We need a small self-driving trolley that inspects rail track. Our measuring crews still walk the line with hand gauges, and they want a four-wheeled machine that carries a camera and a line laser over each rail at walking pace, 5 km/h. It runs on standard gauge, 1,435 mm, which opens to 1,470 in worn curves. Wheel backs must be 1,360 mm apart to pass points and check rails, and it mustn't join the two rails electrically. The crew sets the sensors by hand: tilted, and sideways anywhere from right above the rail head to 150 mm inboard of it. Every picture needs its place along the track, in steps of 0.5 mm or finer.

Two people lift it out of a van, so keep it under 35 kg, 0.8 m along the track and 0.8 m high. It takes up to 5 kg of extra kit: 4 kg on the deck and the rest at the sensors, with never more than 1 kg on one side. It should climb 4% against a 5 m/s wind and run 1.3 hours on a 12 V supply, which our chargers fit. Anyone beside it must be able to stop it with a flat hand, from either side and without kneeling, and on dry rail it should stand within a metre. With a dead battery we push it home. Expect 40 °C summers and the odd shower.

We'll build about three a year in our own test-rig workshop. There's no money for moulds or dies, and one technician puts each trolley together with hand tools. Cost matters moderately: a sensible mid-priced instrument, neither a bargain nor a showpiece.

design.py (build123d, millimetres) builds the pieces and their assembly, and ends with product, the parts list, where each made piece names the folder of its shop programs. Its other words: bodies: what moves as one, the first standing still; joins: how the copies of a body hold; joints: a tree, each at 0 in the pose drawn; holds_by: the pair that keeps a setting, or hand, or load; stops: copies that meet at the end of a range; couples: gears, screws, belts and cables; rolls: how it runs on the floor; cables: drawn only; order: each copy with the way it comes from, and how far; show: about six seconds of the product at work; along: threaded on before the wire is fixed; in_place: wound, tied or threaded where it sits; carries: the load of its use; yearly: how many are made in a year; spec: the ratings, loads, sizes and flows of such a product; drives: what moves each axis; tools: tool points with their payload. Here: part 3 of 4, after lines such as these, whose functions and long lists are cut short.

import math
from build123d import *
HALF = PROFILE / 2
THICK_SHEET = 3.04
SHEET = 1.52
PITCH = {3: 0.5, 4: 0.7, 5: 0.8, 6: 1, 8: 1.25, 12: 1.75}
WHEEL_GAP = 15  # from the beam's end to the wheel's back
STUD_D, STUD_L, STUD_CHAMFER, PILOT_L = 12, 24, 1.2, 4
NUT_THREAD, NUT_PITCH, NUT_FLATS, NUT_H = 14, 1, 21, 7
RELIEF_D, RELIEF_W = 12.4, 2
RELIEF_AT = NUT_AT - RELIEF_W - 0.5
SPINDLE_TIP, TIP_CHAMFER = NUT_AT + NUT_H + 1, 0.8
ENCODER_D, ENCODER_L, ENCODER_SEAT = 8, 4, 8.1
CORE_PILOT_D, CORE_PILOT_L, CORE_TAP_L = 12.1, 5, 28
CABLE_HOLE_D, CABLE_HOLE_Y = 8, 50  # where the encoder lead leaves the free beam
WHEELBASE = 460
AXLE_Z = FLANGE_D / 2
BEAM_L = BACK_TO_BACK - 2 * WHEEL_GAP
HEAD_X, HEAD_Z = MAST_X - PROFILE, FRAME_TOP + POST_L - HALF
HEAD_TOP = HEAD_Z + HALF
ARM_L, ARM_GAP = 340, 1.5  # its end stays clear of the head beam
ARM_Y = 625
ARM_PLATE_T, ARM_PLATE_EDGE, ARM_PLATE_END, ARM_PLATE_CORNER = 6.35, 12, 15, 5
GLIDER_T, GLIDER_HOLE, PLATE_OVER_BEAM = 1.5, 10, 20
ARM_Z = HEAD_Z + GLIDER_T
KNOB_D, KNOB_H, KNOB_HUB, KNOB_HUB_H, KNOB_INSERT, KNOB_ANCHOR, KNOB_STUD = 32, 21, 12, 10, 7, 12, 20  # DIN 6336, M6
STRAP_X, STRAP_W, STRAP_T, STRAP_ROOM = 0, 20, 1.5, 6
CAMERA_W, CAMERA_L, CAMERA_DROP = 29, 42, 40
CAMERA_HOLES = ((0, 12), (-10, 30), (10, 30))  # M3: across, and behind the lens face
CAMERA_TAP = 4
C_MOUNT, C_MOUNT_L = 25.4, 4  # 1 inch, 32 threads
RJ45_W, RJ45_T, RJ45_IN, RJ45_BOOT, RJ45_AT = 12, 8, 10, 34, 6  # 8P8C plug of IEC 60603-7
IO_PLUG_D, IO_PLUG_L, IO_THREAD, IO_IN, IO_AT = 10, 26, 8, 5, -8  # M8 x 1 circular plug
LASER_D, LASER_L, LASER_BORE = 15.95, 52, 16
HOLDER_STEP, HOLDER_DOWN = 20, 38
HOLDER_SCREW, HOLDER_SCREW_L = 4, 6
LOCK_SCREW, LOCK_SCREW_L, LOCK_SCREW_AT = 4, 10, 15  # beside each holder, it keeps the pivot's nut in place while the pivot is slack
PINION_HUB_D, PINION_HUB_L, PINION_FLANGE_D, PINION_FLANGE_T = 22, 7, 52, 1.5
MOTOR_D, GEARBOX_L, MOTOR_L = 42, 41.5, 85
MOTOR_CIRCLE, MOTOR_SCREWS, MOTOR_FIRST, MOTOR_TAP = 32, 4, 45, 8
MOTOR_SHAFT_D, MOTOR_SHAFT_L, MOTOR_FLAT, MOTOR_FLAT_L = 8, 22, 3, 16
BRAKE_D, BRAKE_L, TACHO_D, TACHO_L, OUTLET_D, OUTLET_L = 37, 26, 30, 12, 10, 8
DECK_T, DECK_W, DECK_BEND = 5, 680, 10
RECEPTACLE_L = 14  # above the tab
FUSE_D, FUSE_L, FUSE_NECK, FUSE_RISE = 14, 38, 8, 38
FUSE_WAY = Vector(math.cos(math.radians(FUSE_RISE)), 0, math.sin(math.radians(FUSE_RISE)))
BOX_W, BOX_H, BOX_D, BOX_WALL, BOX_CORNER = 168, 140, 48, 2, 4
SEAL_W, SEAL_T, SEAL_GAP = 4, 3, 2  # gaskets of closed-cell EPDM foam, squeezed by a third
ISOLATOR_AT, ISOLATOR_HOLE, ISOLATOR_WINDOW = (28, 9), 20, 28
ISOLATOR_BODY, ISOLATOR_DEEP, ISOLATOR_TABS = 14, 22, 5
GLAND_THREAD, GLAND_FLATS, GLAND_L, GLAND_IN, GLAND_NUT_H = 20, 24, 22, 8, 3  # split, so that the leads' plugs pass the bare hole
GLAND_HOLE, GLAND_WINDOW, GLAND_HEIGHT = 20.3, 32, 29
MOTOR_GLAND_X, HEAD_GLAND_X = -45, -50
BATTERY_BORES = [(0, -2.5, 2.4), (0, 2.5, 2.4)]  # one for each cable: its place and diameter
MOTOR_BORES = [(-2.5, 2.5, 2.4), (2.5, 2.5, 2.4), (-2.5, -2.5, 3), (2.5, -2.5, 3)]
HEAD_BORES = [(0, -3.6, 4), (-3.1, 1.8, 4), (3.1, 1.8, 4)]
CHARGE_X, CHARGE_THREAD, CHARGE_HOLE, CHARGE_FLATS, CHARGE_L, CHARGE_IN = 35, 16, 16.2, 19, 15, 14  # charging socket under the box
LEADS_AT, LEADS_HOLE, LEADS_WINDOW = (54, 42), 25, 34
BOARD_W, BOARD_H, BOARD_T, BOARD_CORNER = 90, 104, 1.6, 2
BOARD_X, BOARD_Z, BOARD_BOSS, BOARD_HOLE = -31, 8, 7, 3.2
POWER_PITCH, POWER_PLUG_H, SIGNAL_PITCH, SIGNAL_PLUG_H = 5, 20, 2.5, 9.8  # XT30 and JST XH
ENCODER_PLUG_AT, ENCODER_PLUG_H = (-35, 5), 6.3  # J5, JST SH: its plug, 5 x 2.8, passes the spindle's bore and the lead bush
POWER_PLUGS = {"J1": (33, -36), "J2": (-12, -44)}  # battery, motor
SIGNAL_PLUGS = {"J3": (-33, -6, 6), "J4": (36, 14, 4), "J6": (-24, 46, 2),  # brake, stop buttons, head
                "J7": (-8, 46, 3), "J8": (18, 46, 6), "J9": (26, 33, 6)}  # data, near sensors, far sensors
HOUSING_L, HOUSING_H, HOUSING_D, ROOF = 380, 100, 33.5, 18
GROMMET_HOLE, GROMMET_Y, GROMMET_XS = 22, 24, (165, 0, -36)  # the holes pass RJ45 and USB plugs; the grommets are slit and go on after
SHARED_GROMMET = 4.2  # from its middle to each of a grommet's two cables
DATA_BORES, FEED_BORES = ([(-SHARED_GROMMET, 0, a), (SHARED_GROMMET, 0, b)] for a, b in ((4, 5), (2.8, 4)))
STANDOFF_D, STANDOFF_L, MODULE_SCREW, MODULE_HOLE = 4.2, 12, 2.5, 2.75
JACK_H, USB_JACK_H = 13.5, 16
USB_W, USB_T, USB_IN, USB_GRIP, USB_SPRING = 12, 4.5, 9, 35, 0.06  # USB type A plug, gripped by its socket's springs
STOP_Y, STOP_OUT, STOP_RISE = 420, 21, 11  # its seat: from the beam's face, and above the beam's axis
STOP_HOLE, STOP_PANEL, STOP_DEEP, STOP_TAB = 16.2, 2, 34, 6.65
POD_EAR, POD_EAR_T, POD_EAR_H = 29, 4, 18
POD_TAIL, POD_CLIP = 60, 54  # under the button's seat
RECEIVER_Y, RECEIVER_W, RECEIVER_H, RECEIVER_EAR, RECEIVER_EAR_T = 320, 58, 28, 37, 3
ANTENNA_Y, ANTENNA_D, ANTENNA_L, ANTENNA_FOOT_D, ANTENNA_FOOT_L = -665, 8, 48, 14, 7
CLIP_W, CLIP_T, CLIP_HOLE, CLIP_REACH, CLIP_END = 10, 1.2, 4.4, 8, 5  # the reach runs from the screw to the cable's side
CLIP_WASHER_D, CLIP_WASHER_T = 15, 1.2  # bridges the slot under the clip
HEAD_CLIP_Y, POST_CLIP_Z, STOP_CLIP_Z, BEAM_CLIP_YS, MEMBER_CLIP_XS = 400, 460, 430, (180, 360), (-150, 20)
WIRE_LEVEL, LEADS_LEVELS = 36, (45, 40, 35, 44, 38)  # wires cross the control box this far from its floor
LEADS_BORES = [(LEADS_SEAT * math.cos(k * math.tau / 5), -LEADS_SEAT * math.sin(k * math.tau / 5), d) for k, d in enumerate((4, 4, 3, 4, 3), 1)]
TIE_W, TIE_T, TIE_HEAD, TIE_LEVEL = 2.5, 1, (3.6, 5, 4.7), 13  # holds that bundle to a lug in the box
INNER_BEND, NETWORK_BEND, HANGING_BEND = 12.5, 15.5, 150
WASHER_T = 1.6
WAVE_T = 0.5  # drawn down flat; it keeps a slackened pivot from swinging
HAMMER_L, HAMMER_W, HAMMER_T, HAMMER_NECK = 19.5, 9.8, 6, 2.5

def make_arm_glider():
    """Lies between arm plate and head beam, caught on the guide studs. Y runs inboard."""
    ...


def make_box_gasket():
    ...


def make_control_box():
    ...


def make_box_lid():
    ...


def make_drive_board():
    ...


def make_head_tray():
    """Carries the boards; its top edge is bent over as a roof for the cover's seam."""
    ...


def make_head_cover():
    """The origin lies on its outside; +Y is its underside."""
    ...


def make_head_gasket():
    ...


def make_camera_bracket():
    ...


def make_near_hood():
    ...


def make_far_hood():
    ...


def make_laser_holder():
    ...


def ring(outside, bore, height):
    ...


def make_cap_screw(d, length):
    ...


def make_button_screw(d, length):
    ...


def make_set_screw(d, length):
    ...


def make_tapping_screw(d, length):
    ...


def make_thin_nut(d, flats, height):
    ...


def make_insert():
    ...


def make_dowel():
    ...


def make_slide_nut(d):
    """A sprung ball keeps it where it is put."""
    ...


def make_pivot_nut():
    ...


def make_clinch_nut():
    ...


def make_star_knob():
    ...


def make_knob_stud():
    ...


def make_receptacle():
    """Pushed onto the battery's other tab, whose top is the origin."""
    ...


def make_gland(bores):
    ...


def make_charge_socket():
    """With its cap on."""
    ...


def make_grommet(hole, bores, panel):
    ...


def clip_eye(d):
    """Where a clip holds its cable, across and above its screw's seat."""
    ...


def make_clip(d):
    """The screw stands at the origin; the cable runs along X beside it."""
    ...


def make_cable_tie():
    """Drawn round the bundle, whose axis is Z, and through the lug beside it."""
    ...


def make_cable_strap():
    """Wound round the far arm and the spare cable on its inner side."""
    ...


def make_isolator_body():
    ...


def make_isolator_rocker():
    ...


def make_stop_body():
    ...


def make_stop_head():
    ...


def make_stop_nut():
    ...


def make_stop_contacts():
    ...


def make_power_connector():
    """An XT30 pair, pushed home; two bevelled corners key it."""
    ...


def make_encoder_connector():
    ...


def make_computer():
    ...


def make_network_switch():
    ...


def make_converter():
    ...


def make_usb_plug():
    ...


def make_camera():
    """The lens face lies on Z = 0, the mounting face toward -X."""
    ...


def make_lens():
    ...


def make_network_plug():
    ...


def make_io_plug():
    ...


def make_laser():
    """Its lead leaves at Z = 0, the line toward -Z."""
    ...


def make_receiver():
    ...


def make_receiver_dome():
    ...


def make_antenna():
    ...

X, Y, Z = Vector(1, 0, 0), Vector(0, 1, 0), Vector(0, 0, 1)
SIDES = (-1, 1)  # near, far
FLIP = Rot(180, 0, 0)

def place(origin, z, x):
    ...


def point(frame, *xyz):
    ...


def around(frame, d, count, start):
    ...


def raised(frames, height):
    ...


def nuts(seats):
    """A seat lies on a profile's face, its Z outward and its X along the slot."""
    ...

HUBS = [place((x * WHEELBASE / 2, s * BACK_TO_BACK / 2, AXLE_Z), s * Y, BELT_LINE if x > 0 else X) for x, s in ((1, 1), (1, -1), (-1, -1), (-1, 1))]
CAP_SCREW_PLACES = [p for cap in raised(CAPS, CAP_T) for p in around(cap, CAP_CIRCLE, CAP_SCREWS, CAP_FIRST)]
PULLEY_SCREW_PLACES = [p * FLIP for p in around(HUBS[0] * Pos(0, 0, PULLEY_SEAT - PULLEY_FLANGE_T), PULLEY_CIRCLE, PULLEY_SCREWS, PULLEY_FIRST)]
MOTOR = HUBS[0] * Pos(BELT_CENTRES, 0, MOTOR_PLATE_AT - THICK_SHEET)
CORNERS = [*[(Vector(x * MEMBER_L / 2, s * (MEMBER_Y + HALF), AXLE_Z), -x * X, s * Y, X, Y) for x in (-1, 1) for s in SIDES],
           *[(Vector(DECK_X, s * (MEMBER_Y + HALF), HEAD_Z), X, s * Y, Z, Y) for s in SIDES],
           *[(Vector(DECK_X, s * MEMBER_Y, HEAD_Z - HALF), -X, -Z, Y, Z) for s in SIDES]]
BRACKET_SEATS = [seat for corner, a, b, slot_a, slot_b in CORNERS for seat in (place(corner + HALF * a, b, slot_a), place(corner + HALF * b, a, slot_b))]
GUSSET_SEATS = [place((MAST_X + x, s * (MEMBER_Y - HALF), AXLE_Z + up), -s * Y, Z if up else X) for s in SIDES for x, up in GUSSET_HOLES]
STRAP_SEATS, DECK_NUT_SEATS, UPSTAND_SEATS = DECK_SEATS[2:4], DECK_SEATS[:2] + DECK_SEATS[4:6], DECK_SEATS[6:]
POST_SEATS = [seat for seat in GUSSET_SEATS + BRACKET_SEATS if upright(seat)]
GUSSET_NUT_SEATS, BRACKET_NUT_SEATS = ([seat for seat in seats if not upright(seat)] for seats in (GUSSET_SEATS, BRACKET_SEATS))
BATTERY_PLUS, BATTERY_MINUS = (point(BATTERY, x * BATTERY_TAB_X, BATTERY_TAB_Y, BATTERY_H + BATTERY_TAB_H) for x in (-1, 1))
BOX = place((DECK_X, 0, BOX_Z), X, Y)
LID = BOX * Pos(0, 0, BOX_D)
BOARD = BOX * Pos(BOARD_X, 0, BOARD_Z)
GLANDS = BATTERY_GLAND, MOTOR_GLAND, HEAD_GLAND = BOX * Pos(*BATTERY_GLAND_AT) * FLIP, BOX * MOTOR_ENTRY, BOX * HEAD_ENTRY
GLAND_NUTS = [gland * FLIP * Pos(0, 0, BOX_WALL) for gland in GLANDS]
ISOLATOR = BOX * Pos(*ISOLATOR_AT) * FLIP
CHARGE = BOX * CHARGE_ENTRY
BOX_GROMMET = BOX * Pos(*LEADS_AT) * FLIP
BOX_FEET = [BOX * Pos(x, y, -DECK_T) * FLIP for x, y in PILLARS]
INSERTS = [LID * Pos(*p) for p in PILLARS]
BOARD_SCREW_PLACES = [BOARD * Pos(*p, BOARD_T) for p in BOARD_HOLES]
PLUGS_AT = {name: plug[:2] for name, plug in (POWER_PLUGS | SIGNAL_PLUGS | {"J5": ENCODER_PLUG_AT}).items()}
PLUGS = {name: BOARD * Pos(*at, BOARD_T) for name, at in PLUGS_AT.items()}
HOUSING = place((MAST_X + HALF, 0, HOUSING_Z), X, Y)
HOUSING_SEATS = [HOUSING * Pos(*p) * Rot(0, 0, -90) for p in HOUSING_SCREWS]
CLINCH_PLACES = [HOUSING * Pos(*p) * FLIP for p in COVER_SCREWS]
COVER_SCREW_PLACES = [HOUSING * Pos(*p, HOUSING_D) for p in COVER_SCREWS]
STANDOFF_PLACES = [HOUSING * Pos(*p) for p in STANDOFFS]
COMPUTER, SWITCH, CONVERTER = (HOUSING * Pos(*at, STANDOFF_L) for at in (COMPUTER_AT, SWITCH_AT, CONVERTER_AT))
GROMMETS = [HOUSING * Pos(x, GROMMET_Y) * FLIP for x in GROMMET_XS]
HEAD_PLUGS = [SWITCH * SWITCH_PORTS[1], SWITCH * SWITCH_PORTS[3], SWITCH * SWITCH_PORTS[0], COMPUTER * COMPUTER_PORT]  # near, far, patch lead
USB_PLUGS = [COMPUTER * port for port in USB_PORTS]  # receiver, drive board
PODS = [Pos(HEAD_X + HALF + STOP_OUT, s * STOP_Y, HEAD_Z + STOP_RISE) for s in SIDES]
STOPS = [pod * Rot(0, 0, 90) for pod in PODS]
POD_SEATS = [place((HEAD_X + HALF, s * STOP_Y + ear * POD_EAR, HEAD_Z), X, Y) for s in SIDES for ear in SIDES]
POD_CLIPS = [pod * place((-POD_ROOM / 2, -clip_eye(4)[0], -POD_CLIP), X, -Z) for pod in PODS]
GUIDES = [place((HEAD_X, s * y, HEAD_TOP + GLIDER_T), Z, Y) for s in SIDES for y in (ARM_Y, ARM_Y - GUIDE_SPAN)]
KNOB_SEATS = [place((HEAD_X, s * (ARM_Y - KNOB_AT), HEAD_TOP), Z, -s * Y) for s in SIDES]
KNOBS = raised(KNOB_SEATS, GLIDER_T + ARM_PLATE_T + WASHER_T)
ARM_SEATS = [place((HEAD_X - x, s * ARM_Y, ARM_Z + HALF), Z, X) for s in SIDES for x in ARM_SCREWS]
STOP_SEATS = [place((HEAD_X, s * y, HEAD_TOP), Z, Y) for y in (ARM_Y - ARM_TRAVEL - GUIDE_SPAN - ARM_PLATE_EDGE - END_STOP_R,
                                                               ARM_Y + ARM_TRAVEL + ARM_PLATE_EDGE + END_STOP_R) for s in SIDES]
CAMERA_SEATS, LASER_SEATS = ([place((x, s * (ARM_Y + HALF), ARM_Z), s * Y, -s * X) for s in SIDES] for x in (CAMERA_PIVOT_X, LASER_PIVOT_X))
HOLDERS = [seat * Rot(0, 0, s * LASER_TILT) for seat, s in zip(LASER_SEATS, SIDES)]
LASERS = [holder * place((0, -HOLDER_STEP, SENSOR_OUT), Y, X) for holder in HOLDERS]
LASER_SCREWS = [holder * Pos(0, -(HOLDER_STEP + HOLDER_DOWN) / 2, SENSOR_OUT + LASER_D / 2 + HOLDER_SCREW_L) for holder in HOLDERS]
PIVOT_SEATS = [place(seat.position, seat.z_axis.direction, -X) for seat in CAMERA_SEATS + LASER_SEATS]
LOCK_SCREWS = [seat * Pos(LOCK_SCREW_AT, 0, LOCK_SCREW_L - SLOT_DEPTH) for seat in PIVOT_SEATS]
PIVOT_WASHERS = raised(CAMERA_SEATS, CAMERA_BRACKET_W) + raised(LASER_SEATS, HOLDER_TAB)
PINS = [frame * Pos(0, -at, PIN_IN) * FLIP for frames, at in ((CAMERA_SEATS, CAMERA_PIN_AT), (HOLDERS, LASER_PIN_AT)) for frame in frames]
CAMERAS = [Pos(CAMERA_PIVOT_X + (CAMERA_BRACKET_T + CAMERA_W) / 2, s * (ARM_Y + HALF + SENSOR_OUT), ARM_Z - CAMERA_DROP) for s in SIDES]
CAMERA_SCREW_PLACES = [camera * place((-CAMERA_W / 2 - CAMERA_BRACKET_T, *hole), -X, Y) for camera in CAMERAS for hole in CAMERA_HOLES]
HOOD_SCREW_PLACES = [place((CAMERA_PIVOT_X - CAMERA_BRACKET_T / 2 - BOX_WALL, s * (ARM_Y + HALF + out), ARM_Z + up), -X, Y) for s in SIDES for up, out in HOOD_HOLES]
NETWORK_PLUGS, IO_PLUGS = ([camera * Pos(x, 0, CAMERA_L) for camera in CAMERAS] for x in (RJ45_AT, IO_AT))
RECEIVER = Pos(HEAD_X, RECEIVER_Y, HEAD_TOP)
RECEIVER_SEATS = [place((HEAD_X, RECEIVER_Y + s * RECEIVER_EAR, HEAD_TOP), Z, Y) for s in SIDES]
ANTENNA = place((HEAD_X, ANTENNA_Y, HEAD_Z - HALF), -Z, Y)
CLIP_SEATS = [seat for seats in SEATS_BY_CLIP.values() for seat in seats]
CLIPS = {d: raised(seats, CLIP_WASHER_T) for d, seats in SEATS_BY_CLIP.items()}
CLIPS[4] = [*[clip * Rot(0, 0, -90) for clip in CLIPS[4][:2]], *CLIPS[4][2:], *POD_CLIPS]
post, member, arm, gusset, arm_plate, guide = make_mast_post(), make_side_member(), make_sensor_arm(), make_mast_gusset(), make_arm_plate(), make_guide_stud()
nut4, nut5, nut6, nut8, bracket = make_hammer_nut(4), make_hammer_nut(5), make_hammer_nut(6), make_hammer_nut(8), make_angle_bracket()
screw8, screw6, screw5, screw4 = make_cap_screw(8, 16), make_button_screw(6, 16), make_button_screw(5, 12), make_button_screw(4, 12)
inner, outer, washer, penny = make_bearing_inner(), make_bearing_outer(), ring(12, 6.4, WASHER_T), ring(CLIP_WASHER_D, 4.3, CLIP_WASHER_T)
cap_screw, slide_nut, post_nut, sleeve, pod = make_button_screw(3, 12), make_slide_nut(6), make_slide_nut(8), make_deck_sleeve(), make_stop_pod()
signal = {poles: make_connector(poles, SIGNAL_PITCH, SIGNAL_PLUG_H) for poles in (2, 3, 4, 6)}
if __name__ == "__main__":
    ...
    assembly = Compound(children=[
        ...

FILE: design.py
        Pos(BATTERY_MINUS) * make_receptacle(),  # Battery receptacle-1

        BOX * make_control_box(),  # Control box-1
        *[p * penny for p in BOX_FEET],  # Box washer
        *[p * make_tapping_screw(4.2, 16) for p in raised(BOX_FEET, CLIP_WASHER_T)],  # Box screw
        *[p * make_insert() for p in INSERTS],  # Lid insert
        LID * Pos(0, 0, -SEAL_GAP) * make_box_gasket(),  # Box gasket-1
        LID * make_box_lid(),  # Box lid-1
        *[p * make_button_screw(3, 8) for p in raised(INSERTS, THICK_SHEET)],  # Lid screw
        BATTERY_GLAND * make_gland(BATTERY_BORES),  # Battery gland-1
        MOTOR_GLAND * make_gland(MOTOR_BORES),  # Motor gland-1
        HEAD_GLAND * make_gland(HEAD_BORES),  # Head gland-1
        *[p * make_thin_nut(GLAND_THREAD, GLAND_FLATS, GLAND_NUT_H) for p in GLAND_NUTS],  # Gland nut
        CHARGE * make_charge_socket(),  # Charging socket-1
        CHARGE * FLIP * Pos(0, 0, BOX_WALL) * make_thin_nut(CHARGE_THREAD, CHARGE_FLATS, GLAND_NUT_H),  # Socket nut-1
        BOX_GROMMET * make_grommet(LEADS_HOLE, LEADS_BORES, BOX_WALL),  # Box grommet-1
        ISOLATOR * make_isolator_body(),  # Isolator body-1
        ISOLATOR * make_isolator_rocker(),  # Isolator rocker-1
        BOARD * make_drive_board(),  # Drive board-1
        *[p * make_tapping_screw(2.9, 6.5) for p in BOARD_SCREW_PLACES],  # Board screw
        *[PLUGS[j] * make_power_connector() for j in POWER_PLUGS],  # Power connector
        PLUGS["J6"] * signal[2],  # Two-way connector-1
        PLUGS["J7"] * signal[3],  # Three-way connector-1
        PLUGS["J4"] * signal[4],  # Four-way connector-1
        PLUGS["J5"] * make_encoder_connector(),  # Encoder connector-1
        *[PLUGS[j] * signal[6] for j in ("J3", "J8", "J9")],  # Six-way connector

        HOUSING * make_head_tray(),  # Head tray-1
        *[p * make_slide_nut(5) for p in nuts(HOUSING_SEATS)],  # Housing nut
        *[p * screw5 for p in raised(HOUSING_SEATS, SHEET)],  # Housing screw
        HOUSING * Pos(0, 0, SHEET) * make_head_gasket(),  # Head gasket-1
        HOUSING * Pos(0, 0, HOUSING_D) * FLIP * make_head_cover(),  # Head cover-1
        *[p * make_clinch_nut() for p in CLINCH_PLACES],  # Cover nut
        *[p * make_cap_screw(3, 35) for p in COVER_SCREW_PLACES],  # Cover screw
        *[p * ring(STANDOFF_D, MODULE_SCREW, STANDOFF_L) for p in STANDOFF_PLACES],  # Standoff
        COMPUTER * make_computer(),  # Computer-1
        SWITCH * make_network_switch(),  # Network switch-1
        CONVERTER * make_converter(),  # Converter-1
        *[p * make_button_screw(MODULE_SCREW, 6) for p in raised(STANDOFF_PLACES, STANDOFF_L + BOARD_T)],  # Module screw
        *[p * make_usb_plug() for p in USB_PLUGS],  # USB plug
        *[p * make_grommet(GROMMET_HOLE, DATA_BORES, SHEET) for p in GROMMETS[:2]],  # Head grommet
        GROMMETS[2] * make_grommet(GROMMET_HOLE, FEED_BORES, SHEET),  # Feed grommet-1
        *[p * pod for p in PODS],  # Stop pod
        *[p * nut5 for p in nuts(POD_SEATS)],  # Pod nut
        *[p * make_button_screw(5, 16) for p in raised(POD_SEATS, POD_EAR_T)],  # Pod screw
        *[p * make_tapping_screw(4.2, 9.5) for p in raised(POD_CLIPS, 2 * CLIP_T)],  # Pod clip screw
        *[p * make_stop_body() for p in STOPS],  # Stop button body
        *[p * make_stop_head() for p in STOPS],  # Stop button head
        *[p * make_stop_nut() for p in STOPS],  # Stop button nut
        *[p * make_stop_contacts() for p in STOPS],  # Stop button contacts
        RECEIVER * make_receiver(),  # Receiver-1
        RECEIVER * Pos(0, 0, RECEIVER_H) * make_receiver_dome(),  # Receiver dome-1
        *[p * nut5 for p in nuts(RECEIVER_SEATS)],  # Receiver nut
        *[p * screw5 for p in raised(RECEIVER_SEATS, RECEIVER_EAR_T)],  # Receiver screw
        ANTENNA * make_antenna(),  # Antenna-1
        *[p * nut6 for p in nuts([ANTENNA])],  # Antenna nut

        *[place((HEAD_X - HALF - ARM_GAP - ARM_L / 2, s * ARM_Y, ARM_Z), X, Y) * arm for s in SIDES],  # Sensor arm
        *[place((HEAD_X, s * ARM_Y, ARM_Z + HALF + ARM_PLATE_T * (s < 0)), s * Z, X) * arm_plate for s in SIDES],  # Arm plate
        *[place((HEAD_X, s * ARM_Y, HEAD_TOP), Z, -s * X) * make_arm_glider() for s in SIDES],  # Arm glider
        *[p * nut8 for p in nuts(ARM_SEATS)],  # Arm nut
        *[p * make_button_screw(8, 16) for p in raised(ARM_SEATS, ARM_PLATE_T)],  # Arm screw
        *[p * guide for p in GUIDES],  # Guide stud
        *[p * screw6 for p in raised(GUIDES, ARM_PLATE_T)],  # Guide screw
        *[p * slide_nut for p in nuts(KNOB_SEATS)],  # Clamp nut
        *[p * washer for p in raised(KNOB_SEATS, GLIDER_T + ARM_PLATE_T)],  # Knob washer
        *[p * make_star_knob() for p in KNOBS],  # Star knob
        *[p * make_knob_stud() for p in KNOBS],  # Knob stud
        *[p * nut8 for p in nuts(STOP_SEATS)],  # Stop nut
        *[p * make_cap_screw(8, 10) for p in STOP_SEATS],  # Stop screw
        Pos(STRAP_X, ARM_Y, ARM_Z) * make_cable_strap(),  # Cable strap-1

        *[p * make_pivot_nut() for p in nuts(PIVOT_SEATS)],  # Pivot nut
        *[p * make_set_screw(LOCK_SCREW, LOCK_SCREW_L) for p in LOCK_SCREWS],  # Pivot lock screw
        *[p * washer for p in PIVOT_WASHERS],  # Pivot washer
        *[p * ring(12, 6.4, WAVE_T) for p in raised(PIVOT_WASHERS, WASHER_T)],  # Pivot spring washer
        *[p * make_cap_screw(6, 45) for p in raised(PIVOT_WASHERS[:2], WASHER_T + WAVE_T)],  # Camera pivot screw
        *[p * make_button_screw(6, 20) for p in raised(PIVOT_WASHERS[2:], WASHER_T + WAVE_T)],  # Laser pivot screw
        *[p * make_dowel() for p in PINS],  # Stop pin
        *[p * make_camera_bracket() for p in CAMERA_SEATS],  # Camera bracket
        CAMERA_SEATS[0] * make_near_hood(),  # Near hood-1
        CAMERA_SEATS[1] * make_far_hood(),  # Far hood-1
        *[p * make_button_screw(3, 8) for p in HOOD_SCREW_PLACES],  # Hood screw
        *[p * make_camera() for p in CAMERAS],  # Camera
        *[p * make_lens() for p in CAMERAS],  # Lens
        *[p * make_cap_screw(3, 16) for p in CAMERA_SCREW_PLACES],  # Camera screw
        *[p * make_network_plug() for p in NETWORK_PLUGS + HEAD_PLUGS],  # Network plug
        *[p * make_io_plug() for p in IO_PLUGS],  # Trigger plug
        *[p * make_laser_holder() for p in HOLDERS],  # Laser holder
        *[p * make_laser() for p in LASERS],  # Line laser
        *[p * make_set_screw(HOLDER_SCREW, HOLDER_SCREW_L) for p in LASER_SCREWS],  # Laser set screw

        *[p * make_clip(3) for p in CLIPS[3]],  # Cable clip 3
        *[p * make_clip(4) for p in CLIPS[4]],  # Cable clip 4
        *[p * make_clip(5) for p in CLIPS[5]],  # Cable clip 5
        *[p * make_clip(6) for p in CLIPS[6]],  # Cable clip 6
        *[p * nut4 for p in nuts(CLIP_SEATS)],  # Clip nut
        *[p * penny for p in CLIP_SEATS],  # Clip washer
        *[p * screw4 for p in raised(CLIP_SEATS, CLIP_WASHER_T + 2 * CLIP_T)],  # Clip screw
        BOX * Pos(*LEADS_AT, TIE_LEVEL) * make_cable_tie(),  # Cable tie-1
    ])


# ======== The product

def names(piece, *numbers):
    return [f"{piece}-{n}" for n in numbers]


def z_of(frame):
    return frame.z_axis.direction


def made(name, material, finish, **more):
    return {name: {"folder": name.lower().replace(" ", "_"), "material": material, "finish": finish, **more}}


def bought(name, finish, material, grams, **more):
    return {"bought": name, "finish": finish, "material": material, "grams": grams, **more}


def thread(d, start, end, male=False, pitch=None):
    return {"male": male, "d": d, "pitch": pitch or PITCH[d], "from": start, "to": end}


def hammer_nut(d):
    return bought(f"hammer nut for profile 45, slot 10, M{d}, steel", "zinc steel", "mild steel", {4: 9, 5: 8.6, 6: 8, 8: 6.6}[d],
                  threads=[thread(d, (0, 0, HAMMER_NECK), (0, 0, -HAMMER_T))])


def slot_nut(d):
    return bought(f"T-slot nut for profile, slot 10, M{d}, drop-in with ball, steel", "zinc steel", "mild steel", {5: 20, 6: 19.3, 8: 17.7}[d],
                  threads=[thread(d, (0, 0, 1.8), (0, 0, -7.5))])


def cables_in(bores):
    return "for cables of " + " + ".join(f"{d:g}" for *_, d in bores)


def grommet(hole, bores, panel):
    return bought(f"slit sealing grommet for a {hole} mm hole, {panel} mm panel, {cables_in(bores)}, IP54", "black rubber", "rubber EPDM", 3.5, flexible=True)


def gland(bores):
    return bought(f"split cable gland M20 x 1.5 with slit insert {cables_in(bores)}, IP54", "black plastic", "pa6", 12,
                  threads=[thread(GLAND_THREAD, (0, 0, 0), (0, 0, -GLAND_IN), True, 1.5)])


def connector(series, poles, amps):
    return bought(f"JST {series} header with keyed plug, {poles} poles, {amps} A", "white plastic", "PA6", 1)


def put(copy, way, travel, **more):
    return {"put": [copy] if isinstance(copy, str) else copy, "from": way, "travel": travel, **more}


def each(piece, frames, travel, numbers=None):
    """These copies go in one by one, each along its own Z."""
    return [put(f"{piece}-{n}", z_of(frames[n - 1]), travel) for n in numbers or range(1, len(frames) + 1)]


def drop_in(piece, seats, numbers=None):
    """Hammer nuts drop into the slot and make a quarter turn."""
    return [put(f"{piece}-{n}", z_of(seats[n - 1]), 15, turn={"at": seats[n - 1].position, "axis": z_of(seats[n - 1]), "angle": 90})
            for n in numbers or range(1, len(seats) + 1)]


def group(name, steps, way, travel):
    return [{"group": name, "steps": steps}, put("@" + name, way, travel)]


def among(seats, wanted):
    return [n for n, seat in enumerate(seats, 1) if any(seat is other for other in wanted)]


def side_frame(n, s):
    """The post's nuts slide down its slots, the lowest first, and stay on their balls."""
    four = range(4 * n - 3, 4 * n + 1)
    sliding = sorted((seat.position.Z, f"{piece}-{k}") for piece, seats in (("Post nut", POST_SEATS), ("Upstand nut", UPSTAND_SEATS), ("Housing nut", HOUSING_SEATS))
                     for k, seat in enumerate(seats, 1) if s * seat.position.Y > 0)
    return group(f"side frame {n}", [{"put": [f"Side member-{n}"]}, put(f"Battery nut-{n}", X, 130), put(f"Mast post-{n}", Z, 30),
                                     *[put(copy, Z, HEAD_TOP + 20 - z) for z, copy in sliding],
                                     *drop_in("Gusset nut", GUSSET_NUT_SEATS, (2 * n - 1, 2 * n)), put(f"Mast gusset-{n}", -s * Y, 20),
                                     *each("Gusset screw", GUSSET_SEATS, 20, four)], X, 30)


def brackets(*numbers):
    return [step for n in numbers for step in (*drop_in("Bracket nut", BRACKET_NUT_SEATS, among(BRACKET_NUT_SEATS, BRACKET_SEATS[2 * n - 2:2 * n])),
                                               put(f"Angle bracket-{n}", CORNERS[n - 1][1] + CORNERS[n - 1][2], 30),
                                               *each("Bracket screw", BRACKET_SEATS, 17, (2 * n - 1, 2 * n)))]


WHEELS = ["Drive wheel-1", *names("Wheel", 1, 2, 3)]
TYRES = [*names("Tyre", 1, 2), *names("Free tyre", 1, 2)]


def wheel_on(n):
    out = z_of(HUBS[n - 1])
    steps = [{"put": [WHEELS[n - 1]]}, put([f"Bearing outer ring-{2 * n - 1}", f"Bearing inner ring-{2 * n - 1}"], -out, 20),
             put(f"Bearing spacer-{n}", out, 85),
             put([f"Bearing outer ring-{2 * n}", f"Bearing inner ring-{2 * n}"], out, 55), put(TYRES[n - 1], out, 60)]
    if n == 1:
        steps += [put("Wheel pulley-1", -out, 10), *each("Pulley screw", PULLEY_SCREW_PLACES, 15)]
    return [*group(f"wheel {n}", steps, out, 85), put(f"Spindle nut-{n}", out, 45)]


def hub_closed(n, cap=None, travel=35):
    return [put(cap or f"Hub cap-{n}", z_of(HUBS[n - 1]), travel),
            *each("Hub cap screw", CAP_SCREW_PLACES, 15, range(3 * n - 2, 3 * n + 1)), *each("Hub centre screw", HUBS, 15, [n])]


def hub_parts(n):
    return [WHEELS[n - 1], TYRES[n - 1], f"Hub cap-{n}", f"Hub centre screw-{n}", *names("Bearing outer ring", 2 * n - 1, 2 * n),
            *names("Hub cap screw", 3 * n - 2, 3 * n - 1, 3 * n)]

def arm_on(n, s):
    out = s * Y
    camera = [{"put": [f"Camera bracket-{n}"]}, put(f"Stop pin-{n}", -out, 10), put(f"Camera-{n}", X, 20),
              *each("Camera screw", CAMERA_SCREW_PLACES, 20, range(3 * n - 2, 3 * n + 1)),
              put(f"Lens-{n}", -Z, 10), put(f"Network plug-{n}", Z, 15), put(f"Trigger plug-{n}", Z, 10)]
    laser = [{"put": [f"Laser holder-{n}"]}, put(f"Stop pin-{n + 2}", -out, 10), put(f"Line laser-{n}", z_of(LASERS[n - 1]), LASER_L + HOLDER_DOWN),
             put(f"Laser set screw-{n}", out, 12)]
    return group(f"arm {n}", [
        {"put": [f"Sensor arm-{n}"]}, *drop_in("Arm nut", ARM_SEATS, (2 * n - 1, 2 * n)), put(f"Arm plate-{n}", Z, 20),
        *each("Arm screw", ARM_SEATS, 20, (2 * n - 1, 2 * n)),
        put(f"Arm glider-{n}", -Z, 50), *[step for k in (2 * n - 1, 2 * n) for step in (put(f"Guide stud-{k}", -Z, 50), put(f"Guide screw-{k}", Z, 15))],
        put(f"Knob washer-{n}", Z, 10), put([f"Star knob-{n}", f"Knob stud-{n}"], Z, 20), put(f"Clamp nut-{n}", -Z, 15),
        put(f"Pivot nut-{n}", -X, 150), put(f"Pivot nut-{n + 2}", X, 55), *each("Pivot lock screw", LOCK_SCREWS, 15, (n, n + 2)),
        *group(f"camera {n}", camera, out, 20), put(f"Pivot washer-{n}", out, 10),
        put(f"Pivot spring washer-{n}", out, 10), put(f"Camera pivot screw-{n}", out, 50),
        *group(f"laser {n}", laser, out, 20), put(f"Pivot washer-{n + 2}", out, 30), put(f"Pivot spring washer-{n + 2}", out, 30),
        put(f"Laser pivot screw-{n}", out, 45)], out, 290)


def stop_on(n):
    return [*drop_in("Pod nut", POD_SEATS, (2 * n - 1, 2 * n)),
            *group(f"stop {n}", [{"put": [f"Stop pod-{n}"]}, put([f"Stop button body-{n}", f"Stop button head-{n}"], Z, 15),
                                 put(f"Stop button nut-{n}", -Z, POD_TAIL), put(f"Stop button contacts-{n}", -Z, POD_TAIL)], X, 20),
            *each("Pod screw", POD_SEATS, 20, (2 * n - 1, 2 * n))]


# ======== Cables

def lead(radius, *corners, body="frame"):
    """A cable's run on one body: straight from corner to corner, and round each with this radius or the largest that fits."""
    corners = [Vector(c) for c in corners]
    legs = [b - a for a, b in zip(corners, corners[1:])]
    ways = [leg.normalized() for leg in legs]
    turns = [0, *[math.tan(math.radians(a.get_angle(b)) / 2) for a, b in zip(ways, ways[1:])], 0]
    fits = [0.98 * leg.length / (a + b) if a + b else radius for leg, a, b in zip(legs, turns, turns[1:])]
    run = [[body, corners[0], ways[0]]]
    for k in range(1, len(legs)):
        reach = turns[k] * min(radius, fits[k - 1], fits[k])
        start, end, way = corners[k] - reach * ways[k - 1], corners[k] + reach * ways[k], (ways[k - 1] + ways[k]).normalized()
        lean = way.dot(ways[k])
        run += [[body, start, ways[k - 1]], [body, (corners[k] * lean + (start + end) / 2) / (1 + lean), way], [body, end, ways[k]]]
    return [*run, [body, corners[-1], ways[-1]]]


def beside(run, offset):
    """The same run, shifted sideways as a core lies in a bundle."""
    shifted, last = [], run[0][2]
    for body, at, way in run:
        if last.get_angle(way) > 0.1:
            offset = offset.rotate(Axis((0, 0, 0), last.cross(way)), last.get_angle(way))
        shifted.append([body, at + offset, way])
        last = way
    return shifted


def coil(top, radius, pitch, first, last, body):
    """Spare cable, hung in rings. Its places count in quarter turns from the top, where it runs toward -X."""
    return [[body, Vector(top) + Vector(-radius * math.sin(a), pitch * a / math.tau, radius * (math.cos(a) - 1)), Vector(-math.cos(a), 0, -math.sin(a))]
            for a in (k * math.pi / 2 for k in range(first, last + 1))]


def cable(d, finish, *runs):
    return {"d": d, "finish": finish, "through": [p for run in runs for p in run]}


def in_box(*xyz):
    return point(BOX, *xyz)


def in_head(*xyz):
    return point(HOUSING, *xyz)


def pin(name, across=0, level=None):
    """The top of a plug on the drive board, or the place straight above it at this level of the box."""
    top = BOARD_Z + BOARD_T + (POWER_PLUG_H if name in POWER_PLUGS else SIGNAL_PLUG_H if name in SIGNAL_PLUGS else ENCODER_PLUG_H)
    x, y = PLUGS_AT[name]
    return in_box(BOARD_X + x + across, y, level or top)


def down_to(name, across=0, level=WIRE_LEVEL):
    return pin(name, across, level), pin(name, across)


def through(frame, bore, *heights):
    """Places on the axis of one bore of a gland or grommet, outward from its wall."""
    return [point(frame, *bore[:2], height) for height in heights]


def out_of_box(name, across, seat, *corners):
    """From a plug through one of the grommet's five bores, down in a drip loop, and on through the air."""
    level = LEADS_LEVELS[seat - 1]
    inside, outside = through(BOX_GROMMET, LEADS_BORES[seat - 1], -level, DECK_T + 3)
    return (lead(INNER_BEND, *down_to(name, across, level)[::-1], inside, outside)[:-1]
            + lead(HANGING_BEND, outside, outside - 14 * X, *corners))


def at_grommet(n, side, depth):
    return in_head(GROMMET_XS[n] + side * SHARED_GROMMET, GROMMET_Y, depth)


def out_of(plug, length, straight):
    """The end of a plug's boot, and a place straight behind it."""
    return point(plug, 0, 0, length), point(plug, 0, 0, length + straight)


def motor_core(offset, bore, finish, *corners):
    under, inside = through(MOTOR_GLAND, bore, GLAND_L + 2, -GLAND_IN - 3)
    trunk = beside(lead(25, MOTOR_OUTLET, MOTOR_OUTLET - 30 * Y, (BEAM_CLIP.X, BEAM_CLIP_YS[1] + 30, BEAM_CLIP.Z), (BEAM_CLIP.X, 30, BEAM_CLIP.Z),
                        MOTOR_GLAND.position - 85 * Z, MOTOR_GLAND.position - 50 * Z), offset)
    return cable(bore[2], finish, trunk, lead(3.3 * bore[2], under, inside, *corners))


def stop_lead(n, s):
    """From a button's tabs through the pod's clip, and down the back of the post to the control box."""
    tab, clip = point(PODS[n - 1], -STOP_TAB, 0, -STOP_DEEP), point(POD_CLIPS[n - 1], 0, *clip_eye(4))
    post = point(CLIPS[4][n + 2], 0, *clip_eye(4))
    above, inside = through(HEAD_GLAND, HEAD_BORES[n], GLAND_L + 22, -GLAND_IN - 6)
    level = WIRE_LEVEL - 3
    return cable(4, GREY, lead(30, tab, clip + 8 * Z, clip - 42 * Z, (190, s * (STOP_Y - 80), 520), (post.X + 16, s * 120, 520), post + 40 * Z, post - 30 * Z)[:-1],
                 lead(INNER_BEND, post - 8 * Z, post - 30 * Z, (post.X + 3, s * 70, 380), above, inside, in_box(HEAD_GLAND_X + 16 + 3 * s, 22 + 4 * s, level),
                      *down_to("J4", s * SIGNAL_PITCH, level)))


def sensor_ends(side, n, s):
    """The bows in which the cables reach one arm's trigger plug, network plug and laser."""
    trigger, network = point(IO_PLUGS[n - 1], 0, 0, IO_PLUG_L), point(NETWORK_PLUGS[n - 1], 0, 0, RJ45_BOOT)
    laser, bow = LASERS[n - 1].position, point(LASERS[n - 1], 0, 0, 34)
    return (lead(14, trigger + 22 * Z - s * 30 * Y, trigger + 22 * Z, trigger, body=f"{side} camera"),
            lead(16, network + 18 * Z - s * 30 * Y, network + 18 * Z, network, body=f"{side} camera"),
            lead(10, bow + s * 24 * Y - 25 * Z, bow + s * 24 * Y, bow, laser, body=f"{side} laser"))


ARM_NAMES = (("near", 1, -1), ("far", 2, 1))
RED, BLACK, ORANGE, GREY, BLUE, WHITE = "#b02820 plastic", "black plastic", "#e09a28 plastic", "#8088a0 plastic", "#3c84b4 plastic", "#d4d8d4 plastic"
SERIAL_CLIP, USB_CLIP, POST_CLIP = (point(clip, 0, *clip_eye(4)) for clip in CLIPS[4][:3])
MEMBER_CLIP, ANTENNA_CLIP, NEAR_CLIP, FAR_CLIP, BEAM_CLIP = (point(CLIPS[d][k], 0, *clip_eye(d)) for d, k in ((3, 0), (3, 2), (5, 0), (5, 1), (6, 0)))
MOTOR_OUTLET = point(MOTOR, 0, 0, -GEARBOX_L - MOTOR_L - BRAKE_L - TACHO_L - OUTLET_L)
ISOLATOR_CHARGE, ISOLATOR_IN, ISOLATOR_OUT = ((ISOLATOR_AT[0], ISOLATOR_AT[1] + k * ISOLATOR_TABS) for k in (-1, 0, 1))
CHARGE_MINUS, CHARGE_PLUS = (through(CHARGE, (s * POWER_PITCH / 2, 0), -CHARGE_IN, -CHARGE_IN - 10) for s in SIDES)
JACK_LEVEL, OVER_BOARDS = STANDOFF_L + BOARD_T + JACK_H / 2, 28
FUSE_END = BATTERY_PLUS + (FUSE_NECK + FUSE_L) * FUSE_WAY
BUNDLE_Y = ARM_Y - HALF - STRAP_ROOM / 2
(NEAR_TRIGGER, NEAR_NETWORK, NEAR_LASER), (FAR_TRIGGER, FAR_NETWORK, FAR_LASER) = (sensor_ends(*arm) for arm in ARM_NAMES)

CABLES = [
    # Battery, fuse and isolator, which gives the battery either to the drive board or to the charging socket
    cable(2.4, ORANGE, lead(8, FUSE_END, FUSE_END + 7 * FUSE_WAY, *through(BATTERY_GLAND, BATTERY_BORES[0], GLAND_L + 4, -WIRE_LEVEL),
                            in_box(*ISOLATOR_IN, WIRE_LEVEL), in_box(*ISOLATOR_IN, ISOLATOR_DEEP))),
    cable(2.4, RED, lead(8, in_box(*ISOLATOR_OUT, ISOLATOR_DEEP), in_box(*ISOLATOR_OUT, WIRE_LEVEL + 5), *down_to("J1", -POWER_PITCH / 2, WIRE_LEVEL + 5))),
    cable(2.4, BLACK, lead(8, BATTERY_MINUS + RECEPTACLE_L * Z, BATTERY_MINUS + (RECEPTACLE_L + 6) * Z,
                           *through(BATTERY_GLAND, BATTERY_BORES[1], GLAND_L + 9, -WIRE_LEVEL - 5), *down_to("J1", POWER_PITCH / 2, WIRE_LEVEL + 5))),
    cable(2.4, RED, lead(8, *CHARGE_PLUS, in_box(ISOLATOR_AT[0], -20, WIRE_LEVEL - 5), in_box(*ISOLATOR_CHARGE, WIRE_LEVEL - 5),
                         in_box(*ISOLATOR_CHARGE, ISOLATOR_DEEP))),
    cable(2.4, BLACK, lead(8, *CHARGE_MINUS, pin("J1", POWER_PITCH / 2, WIRE_LEVEL + 3) - 2 * Z, pin("J1", POWER_PITCH / 2))),
    # Motor, and its brake and encoder
    motor_core(Vector(1.6, 0, -0.7), MOTOR_BORES[0], RED, *down_to("J2", -POWER_PITCH / 2, WIRE_LEVEL + 9)),
    motor_core(Vector(0.6, 0, 1.7), MOTOR_BORES[1], BLACK, *down_to("J2", POWER_PITCH / 2, WIRE_LEVEL + 9)),
    motor_core(Vector(-1.3, 0, -0.6), MOTOR_BORES[2], GREY, in_box(MOTOR_GLAND_X - 13, -40, WIRE_LEVEL), *down_to("J3")),
    # Wheel encoder: a draw wire pulls its lead, plug first, through the spindle and the free beam's core
    cable(3, GREY, lead(9.5, point(HUBS[3], 0, 0, SPINDLE_TIP - ENCODER_L), (-WHEELBASE / 2, CABLE_HOLE_Y, AXLE_Z),
                        (35 - WHEELBASE / 2, CABLE_HOLE_Y, AXLE_Z), MEMBER_CLIP - 22 * X, (MEMBER_CLIP_XS[1] + 22, MEMBER_CLIP.Y, MEMBER_CLIP.Z),
                        *through(MOTOR_GLAND, MOTOR_BORES[3], MOTOR_GLAND.position.Z - MEMBER_CLIP.Z, -GLAND_IN - 4),
                        in_box(MOTOR_GLAND_X + 15, -48, GLAND_HEIGHT), in_box(MOTOR_GLAND_X + 15, -20, WIRE_LEVEL), *down_to("J5"))),
    # Stop buttons
    *[stop_lead(n, s) for _, n, s in ARM_NAMES],
    # 12 V to the head, with a drip loop
    cable(4, "#30282c plastic",
          lead(INNER_BEND, *down_to("J6", 0, GLAND_HEIGHT - HEAD_BORES[0][1])[::-1], *through(HEAD_GLAND, HEAD_BORES[0], -GLAND_IN - 2, GLAND_L))[:-1],
          lead(40, *through(HEAD_GLAND, HEAD_BORES[0], GLAND_L, 95), (240, -90, 410), (232, -115, 330), (205, -150, 330), POST_CLIP - 20 * Z,
               POST_CLIP + 30 * Z, (208, -80, 525), at_grommet(2, 1, -18) - 90 * Z, at_grommet(2, 1, -18) - 30 * Z)[:-1],
          lead(INNER_BEND, at_grommet(2, 1, -18) - 30 * Z, at_grommet(2, 1, -18), at_grommet(2, 1, OVER_BOARDS), in_head(-32, -14, OVER_BOARDS - 2),
               in_head(-13, -14, 21))),
    # In the head: 5 V to the computer and the switch, and the patch lead between them
    cable(3, RED, lead(9.5, in_head(14, 0, 16), in_head(14, 6, 13), in_head(14, 34, 13), in_head(-112, 34, 18), in_head(-112, 24, 18))),
    cable(3, RED, lead(9.5, in_head(29, -14, 19), in_head(53.5, -14, 19))),
    cable(5, BLUE, lead(60, *out_of(HEAD_PLUGS[2], RJ45_BOOT, 14), *out_of(HEAD_PLUGS[3], RJ45_BOOT, 14)[::-1])),
    # Serial link from the drive board to the computer, with its USB adapter in the plug
    cable(4, BLUE, out_of_box("J7", 0, 1, (95, 62, 275), (35, 120, 400), (55, 150, 530), (66, SERIAL_CLIP.Y, 640), SERIAL_CLIP - 20 * X, SERIAL_CLIP + 30 * X,
                              at_grommet(0, -1, -15), at_grommet(0, -1, -5))[:-1],
          lead(INNER_BEND, at_grommet(0, -1, -5), at_grommet(0, -1, 16), in_head(158, -22, 16), in_head(115, -22, OVER_BOARDS - 1),
               in_head(-18, -22, OVER_BOARDS - 1), *out_of(USB_PLUGS[1], USB_GRIP, 8)[::-1])),
    # Satellite receiver and radio antenna
    cable(4, BLUE, lead(40, point(RECEIVER, 0, -RECEIVER_W / 2, 16), (HEAD_X, 245, 640), (60, 190, 610), (45, 120, 500), (80, 20, 540), (84, USB_CLIP.Y, 634),
                        USB_CLIP - 20 * X, USB_CLIP + 30 * X, at_grommet(1, -1, -15), at_grommet(1, -1, -5))[:-1],
          lead(INNER_BEND, at_grommet(1, -1, -5), at_grommet(1, -1, OVER_BOARDS), in_head(-SHARED_GROMMET, -4, OVER_BOARDS),
               *out_of(USB_PLUGS[0], USB_GRIP, 14)[::-1])),
    cable(2.8, BLACK, lead(20, point(ANTENNA, ANTENNA_FOOT_D / 2, 0, ANTENNA_FOOT_L / 2), ANTENNA_CLIP - 80 * Y, ANTENNA_CLIP + 15 * Y, (115, -160, 545),
                           (115, -70, 545), at_grommet(2, -1, -18) - 70 * Z, at_grommet(2, -1, -18) - 30 * Z)[:-1],
          lead(9, at_grommet(2, -1, -18) - 30 * Z, at_grommet(2, -1, -18), at_grommet(2, -1, OVER_BOARDS), in_head(-75, 28, 29), in_head(-120, 27, OVER_BOARDS),
               in_head(-154.5, 12, 24), in_head(-154.5, 0, 17), in_head(-154.5, -6, 17))),
    # Near arm: camera supply and trigger, network, laser. They sag enough for the arm's whole travel.
    cable(4, GREY, out_of_box("J8", -4, 2, (100, -20, 280), (-20, -420, 350)),
          lead(40, (-85, -575, 425), (-100, -580, 520), (-93, -575, 652), (-93, -605, 652), body="near arm"), NEAR_TRIGGER),
    cable(5, WHITE, lead(NETWORK_BEND, point(HEAD_PLUGS[0], 0, 0, RJ45_BOOT), at_grommet(1, 1, JACK_LEVEL), at_grommet(1, 1, -5))[:-1],
          lead(50, at_grommet(1, 1, -5), at_grommet(1, 1, -15), (140, 0, 645), (90, -130, 645), NEAR_CLIP + 70 * Y, NEAR_CLIP - 12 * Y),
          lead(40, (65, -470, 545), (10, -490, 495), (-65, -530, 656), (-79, -600, 656), body="near arm"), NEAR_NETWORK),
    cable(3, GREY, out_of_box("J8", 4, 3, (122, -100, 275), (115, -330, 365)), lead(80, (108, -560, 450), (92, -690, 480), (80, -690, 545), body="near arm"),
          NEAR_LASER),
    # Far arm, whose spare cable hangs in two coils
    cable(4, GREY, out_of_box("J9", -4, 4, (100, 130, 275), (150, 330, 370), (165, 480, 460)), coil((89, 552, 578), 35, 5, 3, 6, "frame"),
          coil((89, 552, 578), 35, 5, 7, 12, "far arm"),
          lead(20, (45, BUNDLE_Y, 592), (-22, BUNDLE_Y, 592), (-30, 590, 535), (-65, 585, 545), (-93, 585, 652), (-93, 612, 652), body="far arm"), FAR_TRIGGER),
    cable(5, WHITE, lead(NETWORK_BEND, point(HEAD_PLUGS[1], 0, 0, RJ45_BOOT), at_grommet(0, 1, JACK_LEVEL), at_grommet(0, 1, -5))[:-1],
          lead(40, at_grommet(0, 1, -5), at_grommet(0, 1, -15), (135, 175, 640), (92, 230, 640), FAR_CLIP - 60 * Y, FAR_CLIP + 35 * Y, (70, 490, 590)),
          coil((90, 572, 575), 60, 7, 1, 3, "frame"), coil((90, 572, 575), 60, 7, 4, 8, "far arm"),
          lead(20, (45, BUNDLE_Y, 610), (-30, BUNDLE_Y, 610), (-79, 560, 610), (-79, 560, 656), (-79, 590, 656), body="far arm"), FAR_NETWORK),
    cable(3, GREY, out_of_box("J9", 4, 5, (125, 130, 278), (150, 350, 345)), lead(80, (140, 560, 440), (100, 690, 480), (80, 690, 545), body="far arm"),
          FAR_LASER),
]

PROFILE_STOCK, ANODISED = "aluminium 6063-T6", "clear anodised aluminium"
GEARMOTOR = "planetary gear motor 42 mm, 12 V 7.7 A, 14:1, 420 rpm, 1.1 N m, with 0.15 N m spring brake, hand release and Hall encoder"
STOP_BUTTON = "emergency stop button 16 mm, 30 mm head, twist release, 2 NC"
ROCKER = "round rocker switch, hole 20, changeover, 16 A 12 V, IP65 with panel seal"
CHARGE_SOCKET = "sealed panel socket M16, 2 poles, keyed, 15 A, with cap and nut"
RECEIVER_UNIT = "satellite receiver and inertial unit 5 V 1 W, USB"
CONNECTORS = [*names("Power connector", 1, 2), "Two-way connector-1", "Three-way connector-1", "Four-way connector-1", "Encoder connector-1",
              *names("Six-way connector", 1, 2, 3)]

product = {
    "name": "Rail track inspection trolley",
    "yearly": 3,
    "pieces": {
        **made("Free beam", PROFILE_STOCK, ANODISED, threads=[thread(STUD_D, (0, 0, s * (BEAM_L / 2 - CORE_PILOT_L)), (0, 0, s * (BEAM_L / 2 - CORE_TAP_L)))
                                                              for s in SIDES]),
        **made("Drive beam", PROFILE_STOCK, ANODISED, threads=[thread(STUD_D, (0, 0, s * (BEAM_L / 2 - CORE_PILOT_L)),
                                                                      (0, 0, s * (BEAM_L / 2 - CORE_TAP_L))) for s in SIDES]),
        **made("Side member", PROFILE_STOCK, ANODISED),
        **made("Mast post", PROFILE_STOCK, ANODISED),
        **made("Head beam", PROFILE_STOCK, ANODISED),
        **made("Sensor arm", PROFILE_STOCK, ANODISED),
        **made("Mast gusset", "aluminium 6061-T6", "aluminium"),
        **made("Arm plate", "aluminium 6061-T6", "aluminium"),
        **made("Arm glider", "acetal (POM)", "white plastic"),
        **made("Guide stud", "acetal (POM)", "white plastic"),
        **made("Spindle", "stainless steel 303", "stainless steel", threads=[thread(STUD_D, (0, 0, -WHEEL_GAP - STUD_L), (0, 0, -WHEEL_GAP - PILOT_L), True),
                                                                             thread(NUT_THREAD, (0, 0, RELIEF_AT + RELIEF_W), (0, 0, SPINDLE_TIP), True,
                                                                                    NUT_PITCH)]),
        **made("Wheel", "acetal (POM)", "black plastic"),
        **made("Drive wheel", "acetal (POM)", "black plastic"),
        **made("Tyre", "TPU", "black plastic"),
        **made("Free tyre", "TPU", "black plastic"),
        **made("Bearing spacer", "aluminium 6061-T6", "aluminium"),
        **made("Hub cap", "aluminium 6061-T6", "black anodised"),
        **made("Axle shaft", "stainless steel 304", "stainless steel"),
        **made("Shaft liner", "phenolic laminate", "#7a4a28 plastic"),
        **made("Wheel pulley", "aluminium 6061-T6", "aluminium"),
        **made("Motor bracket", "aluminium 5052-H32", "aluminium"),
        **made("Belt guard", "PA12", "black plastic"),
        **made("Deck", "acrylic", "#b8d8f4 clear"),
        **made("Deck sleeve", "aluminium 6061-T6", "aluminium"),
        **made("Deck strip", "aluminium 5052-H32", "white paint"),
        **made("Battery strap", "aluminium 5052-H32", "black paint"),
        **made("Battery pad", "foam", "black foam"),
        **made("Control box", "PA12", "#dcdcc8 plastic"),
        **made("Box gasket", "foam", "black foam"),
        **made("Box lid", "aluminium 5052-H32", "aluminium"),
        **made("Drive board", "FR4", "green"),
        **made("Head tray", "aluminium 5052-H32", "white paint"),
        **made("Head gasket", "foam", "black foam"),
        **made("Head cover", "PA12", "black plastic"),
        **made("Stop pod", "PA12", "yellow plastic"),
        **made("Camera bracket", "aluminium 6061-T6", "aluminium"),
        **made("Near hood", "PA12", "black plastic"),
        **made("Far hood", "PA12", "black plastic"),
        **made("Laser holder", "aluminium 6061-T6", "aluminium"),

        "Angle bracket": bought("die-cast angle bracket for profile 45, 41 x 41 x 41", "aluminium", "aluminium A380", 50),
        **{name: hammer_nut(8) for name in ("Gusset nut", "Bracket nut", "Motor bracket nut", "Arm nut", "Stop nut")},
        **{name: hammer_nut(6) for name in ("Deck nut", "Antenna nut")},
        **{name: hammer_nut(5) for name in ("Pod nut", "Receiver nut")},
        "Clip nut": hammer_nut(4),
        **{name: {"bought": "ISO4762 M8x16", "finish": "stainless steel"} for name in ("Gusset screw", "Bracket screw", "Motor bracket screw")},
        **{name: {"bought": "ISO7380 M5x12", "finish": "stainless steel"} for name in ("Housing screw", "Receiver screw")},
        **{name: {"bought": size, "finish": "stainless steel"} for name, size in (
            ("Hub centre screw", "ISO7380 M8x10"), ("Pulley screw", "ISO10642 M3x12"), ("Motor screw", "ISO7380 M4x10"), ("Deck screw", "ISO7380 M6x16"),
            ("Lid screw", "ISO7380 M3x8"), ("Module screw", "ISO7380 M2.5x6"), ("Arm screw", "ISO7380 M8x16"), ("Guide screw", "ISO7380 M6x16"),
            ("Stop screw", "ISO4762 M8x10"), ("Camera pivot screw", "ISO4762 M6x45"), ("Laser pivot screw", "ISO7380 M6x20"), ("Camera screw", "ISO4762 M3x16"),
            ("Pulley set screw", "ISO4026 M4x8"), ("Laser set screw", "ISO4026 M4x6"), ("Guard screw", "TAPPING 2.9x13"), ("Box screw", "TAPPING 4.2x16"),
            ("Board screw", "TAPPING 2.9x6.5"), ("Cover screw", "ISO4762 M3x35"), ("Motor bracket washer", "ISO7089 M8"), ("Knob washer", "ISO7089 M6"),
            ("Pivot washer", "ISO7089 M6"), ("Stop pin", "ISO2338 5x14"), ("Spindle nut", "ISO4035 M14x1"), ("Standoff", "STANDOFF M2.5x12"),
            ("Clip screw", "ISO7380 M4x12"), ("Shaft set screw", "ISO4026 M4x6"), ("Liner set screw", "ISO4026 M4x6"), ("Cover nut", "CLINCH M3"),
            ("Pivot lock screw", "ISO4026 M4x10"), ("Pod screw", "ISO7380 M5x16"), ("Pod clip screw", "TAPPING 4.2x9.5"),
            ("Hood screw", "ISO7380 M3x8"))},
        "Hub cap screw": {"bought": "ISO7380 M3x12", "finish": "blackened steel"},
        "Lid insert": {"bought": "INSERT M3x6"},
        "Pivot spring washer": {"bought": "DIN137 M6"},
        "Deck washer": bought("penny washer M6, 25 x 1.6, stainless", "stainless steel", "stainless steel 304", 5.8),
        **{name: slot_nut(6) for name in ("Clamp nut", "Battery nut", "Upstand nut")},
        "Post nut": slot_nut(8),
        "Housing nut": slot_nut(5),
        "Pivot nut": bought("T-slot nut for profile, slot 10, M6, with M4 thread for a locking screw, steel", "zinc steel", "mild steel", 23.5,
                            threads=[thread(d, (x, 0, 1.8), (x, 0, -7.5)) for d, x in ((6, 0), (LOCK_SCREW, LOCK_SCREW_AT))]),
        "Star knob": bought("star knob 32, M6x20 stud, DIN 6336", "black plastic", "pa6, glass-filled", 9),
        "Knob stud": bought("star knob 32, M6x20 stud, DIN 6336", "zinc steel", "zinc steel", 7.3, threads=[thread(6, (0, 0, 0), (0, 0, -KNOB_STUD), True)]),
        "Bearing inner ring": {"bought": "BEARING 6202"},
        "Bearing outer ring": {"bought": "BEARING 6202"},
        "Gearbox": bought(GEARMOTOR, "steel", "steel and zinc", 290,
                          threads=[thread(4, p.position, point(p, 0, 0, -MOTOR_TAP)) for p in around(Pos(), MOTOR_CIRCLE, MOTOR_SCREWS, MOTOR_FIRST)]),
        "Motor": bought(GEARMOTOR, "grey zinc steel", "zinc steel", 440),
        "Motor brake": bought(GEARMOTOR, "zinc steel", "mild steel S235", 150),
        "Brake lever": bought(GEARMOTOR, "red plastic", "PA6-GF30", 6),
        "Motor encoder": bought(GEARMOTOR, "black plastic", "PA6", 15),
        "Motor shaft": bought(GEARMOTOR, "steel", "steel C45", 12),
        "Motor pulley": bought("timing pulley HTD 5M, 30 teeth, 9 mm belt, bore 8", "aluminium", "aluminium 6061", 68,
                               threads=[thread(4, (MOTOR_SHAFT_D / 2, 0, PINION_HUB_L / 2 + 0.5), (PINION_HUB_D / 2, 0, PINION_HUB_L / 2 + 0.5))]),
        "Belt": bought("timing belt round-tooth 5 mm, 9 wide, endless, 300 long, 60 teeth", "black rubber", "rubber", 10, flexible=True),
        "Wheel encoder": bought("magnetic encoder 8 x 4, 5 V, 512 pulses, potted, with lead", "aluminium", "aluminium", 2),
        "Lead bush": bought("nylon cable bush for an 8 mm hole, bore 6, 6 long", "white plastic", "pa6", 0.2),
        "Encoder magnet": {"bought": "MAGNET 8x2"},
        "Battery": bought("sealed lead-acid battery 12 V 9 Ah, 151 x 65 x 94", "black plastic", "ABS and lead", 2600),
        "Fuse holder": bought("in-line fuse holder with 15 A fuse and 6.3 push-on clip", "#e09a28 plastic", "PVC", 10),
        "Battery receptacle": bought("insulated push-on clip 6.3 for 1.5 mm2, crimped", "blue plastic", "PA6", 1),
        "Battery gland": gland(BATTERY_BORES),
        "Motor gland": gland(MOTOR_BORES),
        "Head gland": gland(HEAD_BORES),
        "Gland nut": bought("hex lock nut M20x1.5, 24 across flats, 3 high", "nickel", "brass", 5,
                            threads=[thread(GLAND_THREAD, (0, 0, 0), (0, 0, GLAND_NUT_H), pitch=1.5)]),
        "Charging socket": bought(CHARGE_SOCKET, "black plastic", "pa6", 9, threads=[thread(CHARGE_THREAD, (0, 0, 0), (0, 0, -GLAND_IN), True, 1)]),
        "Socket nut": bought(CHARGE_SOCKET, "nickel", "brass", 3, threads=[thread(CHARGE_THREAD, (0, 0, 0), (0, 0, GLAND_NUT_H), pitch=1)]),
        "Box grommet": grommet(LEADS_HOLE, LEADS_BORES, 2),
        "Head grommet": grommet(GROMMET_HOLE, DATA_BORES, 1.5),
        "Feed grommet": grommet(GROMMET_HOLE, FEED_BORES, 1.5),
        "Isolator body": bought(ROCKER, "black plastic", "pa6", 4),
        "Isolator rocker": bought(ROCKER, "black plastic", "pc", 1.6),
        "Stop button body": bought(STOP_BUTTON, "black plastic", "pa6", 5, threads=[thread(16, (0, 0, -9.5), (0, 0, -0.5), True, 1)]),
        "Stop button head": bought(STOP_BUTTON, "red plastic", "pa6", 6),
        "Stop button nut": bought(STOP_BUTTON, "grey plastic", "pa6", 1.5, threads=[thread(16, (0, 0, -5.9), (0, 0, -STOP_PANEL), pitch=1)]),
        "Stop button contacts": bought(STOP_BUTTON, "grey plastic", "pa6", 5),
        "Power connector": bought("XT30 board connector with keyed plug, 15 A, 30 A peak", "yellow plastic", "PA6", 2),
        "Encoder connector": connector("SH", 4, 1),
        **{f"{word}-way connector": connector("XH", poles, 3) for word, poles in (("Two", 2), ("Three", 3), ("Four", 4), ("Six", 6))},
        "Computer": bought("single-board computer 5 V 5 W with Ethernet and radio, 85 x 56", "green plastic", "FR4", 60),
        "Network switch": bought("Gigabit Ethernet switch module, 4 ports, 5 V 2 W", "green plastic", "FR4", 45),
        "Converter": bought("step-down converter module 12 V to 5 V 3 A", "blue plastic", "FR4", 20),
        "Receiver": bought(RECEIVER_UNIT, "#8c8c90 paint", "aluminium", 110),
        "Receiver dome": bought(RECEIVER_UNIT, "white plastic", "ASA", 18),
        "Antenna": bought("stub antenna 2.4 GHz with M6 stud and lead", "black plastic", "TPU and brass", 12,
                          threads=[thread(6, (0, 0, 0), (0, 0, -10), True)]),
        "Camera": bought("Ethernet machine-vision camera 29 x 29 x 42, C mount, 12 V 3 W", "#c8beb0 paint", "aluminium", 90, threads=[
            thread(C_MOUNT, (0, 0, 0), (0, 0, C_MOUNT_L + 1), pitch=0.794), thread(IO_THREAD, (IO_AT, 0, CAMERA_L), (IO_AT, 0, CAMERA_L - IO_IN - 1), pitch=1),
            *[thread(3, (-CAMERA_W / 2, *hole), (CAMERA_TAP - CAMERA_W / 2, *hole)) for hole in CAMERA_HOLES]]),
        "Lens": bought("C-mount lens 12 mm with band-pass filter", "black anodised", "aluminium and glass", 70,
                       threads=[thread(C_MOUNT, (0, 0, 0), (0, 0, C_MOUNT_L), True, 0.794)]),
        "Network plug": bought("RJ45 plug with latch and boot", "#d8502c plastic", "PC", 5),
        "USB plug": bought("USB-A plug, moulded on its 4 mm cable", "black plastic", "PVC and steel", 7),
        "Trigger plug": bought("circular plug M8, 4 poles, keyed", "#5a2828 plastic", "TPU and brass", 8,
                               threads=[thread(IO_THREAD, (0, 0, 0), (0, 0, -IO_IN), True, 1)]),
        "Line laser": bought("line laser module 16 x 52, 660 nm, class 2M, 12 V 0.5 W", "black anodised", "aluminium", 30),
        **{f"Cable clip {d}": bought(f"nylon P-clip {d} mm, 10 wide, M4, black", "black plastic", "pa6", 0.6, flexible=True) for d in CLIPS},
        **{name: bought("penny washer M4, 15 x 1.2, stainless", "stainless steel", "stainless steel 304", 1.5) for name in ("Clip washer", "Box washer")},
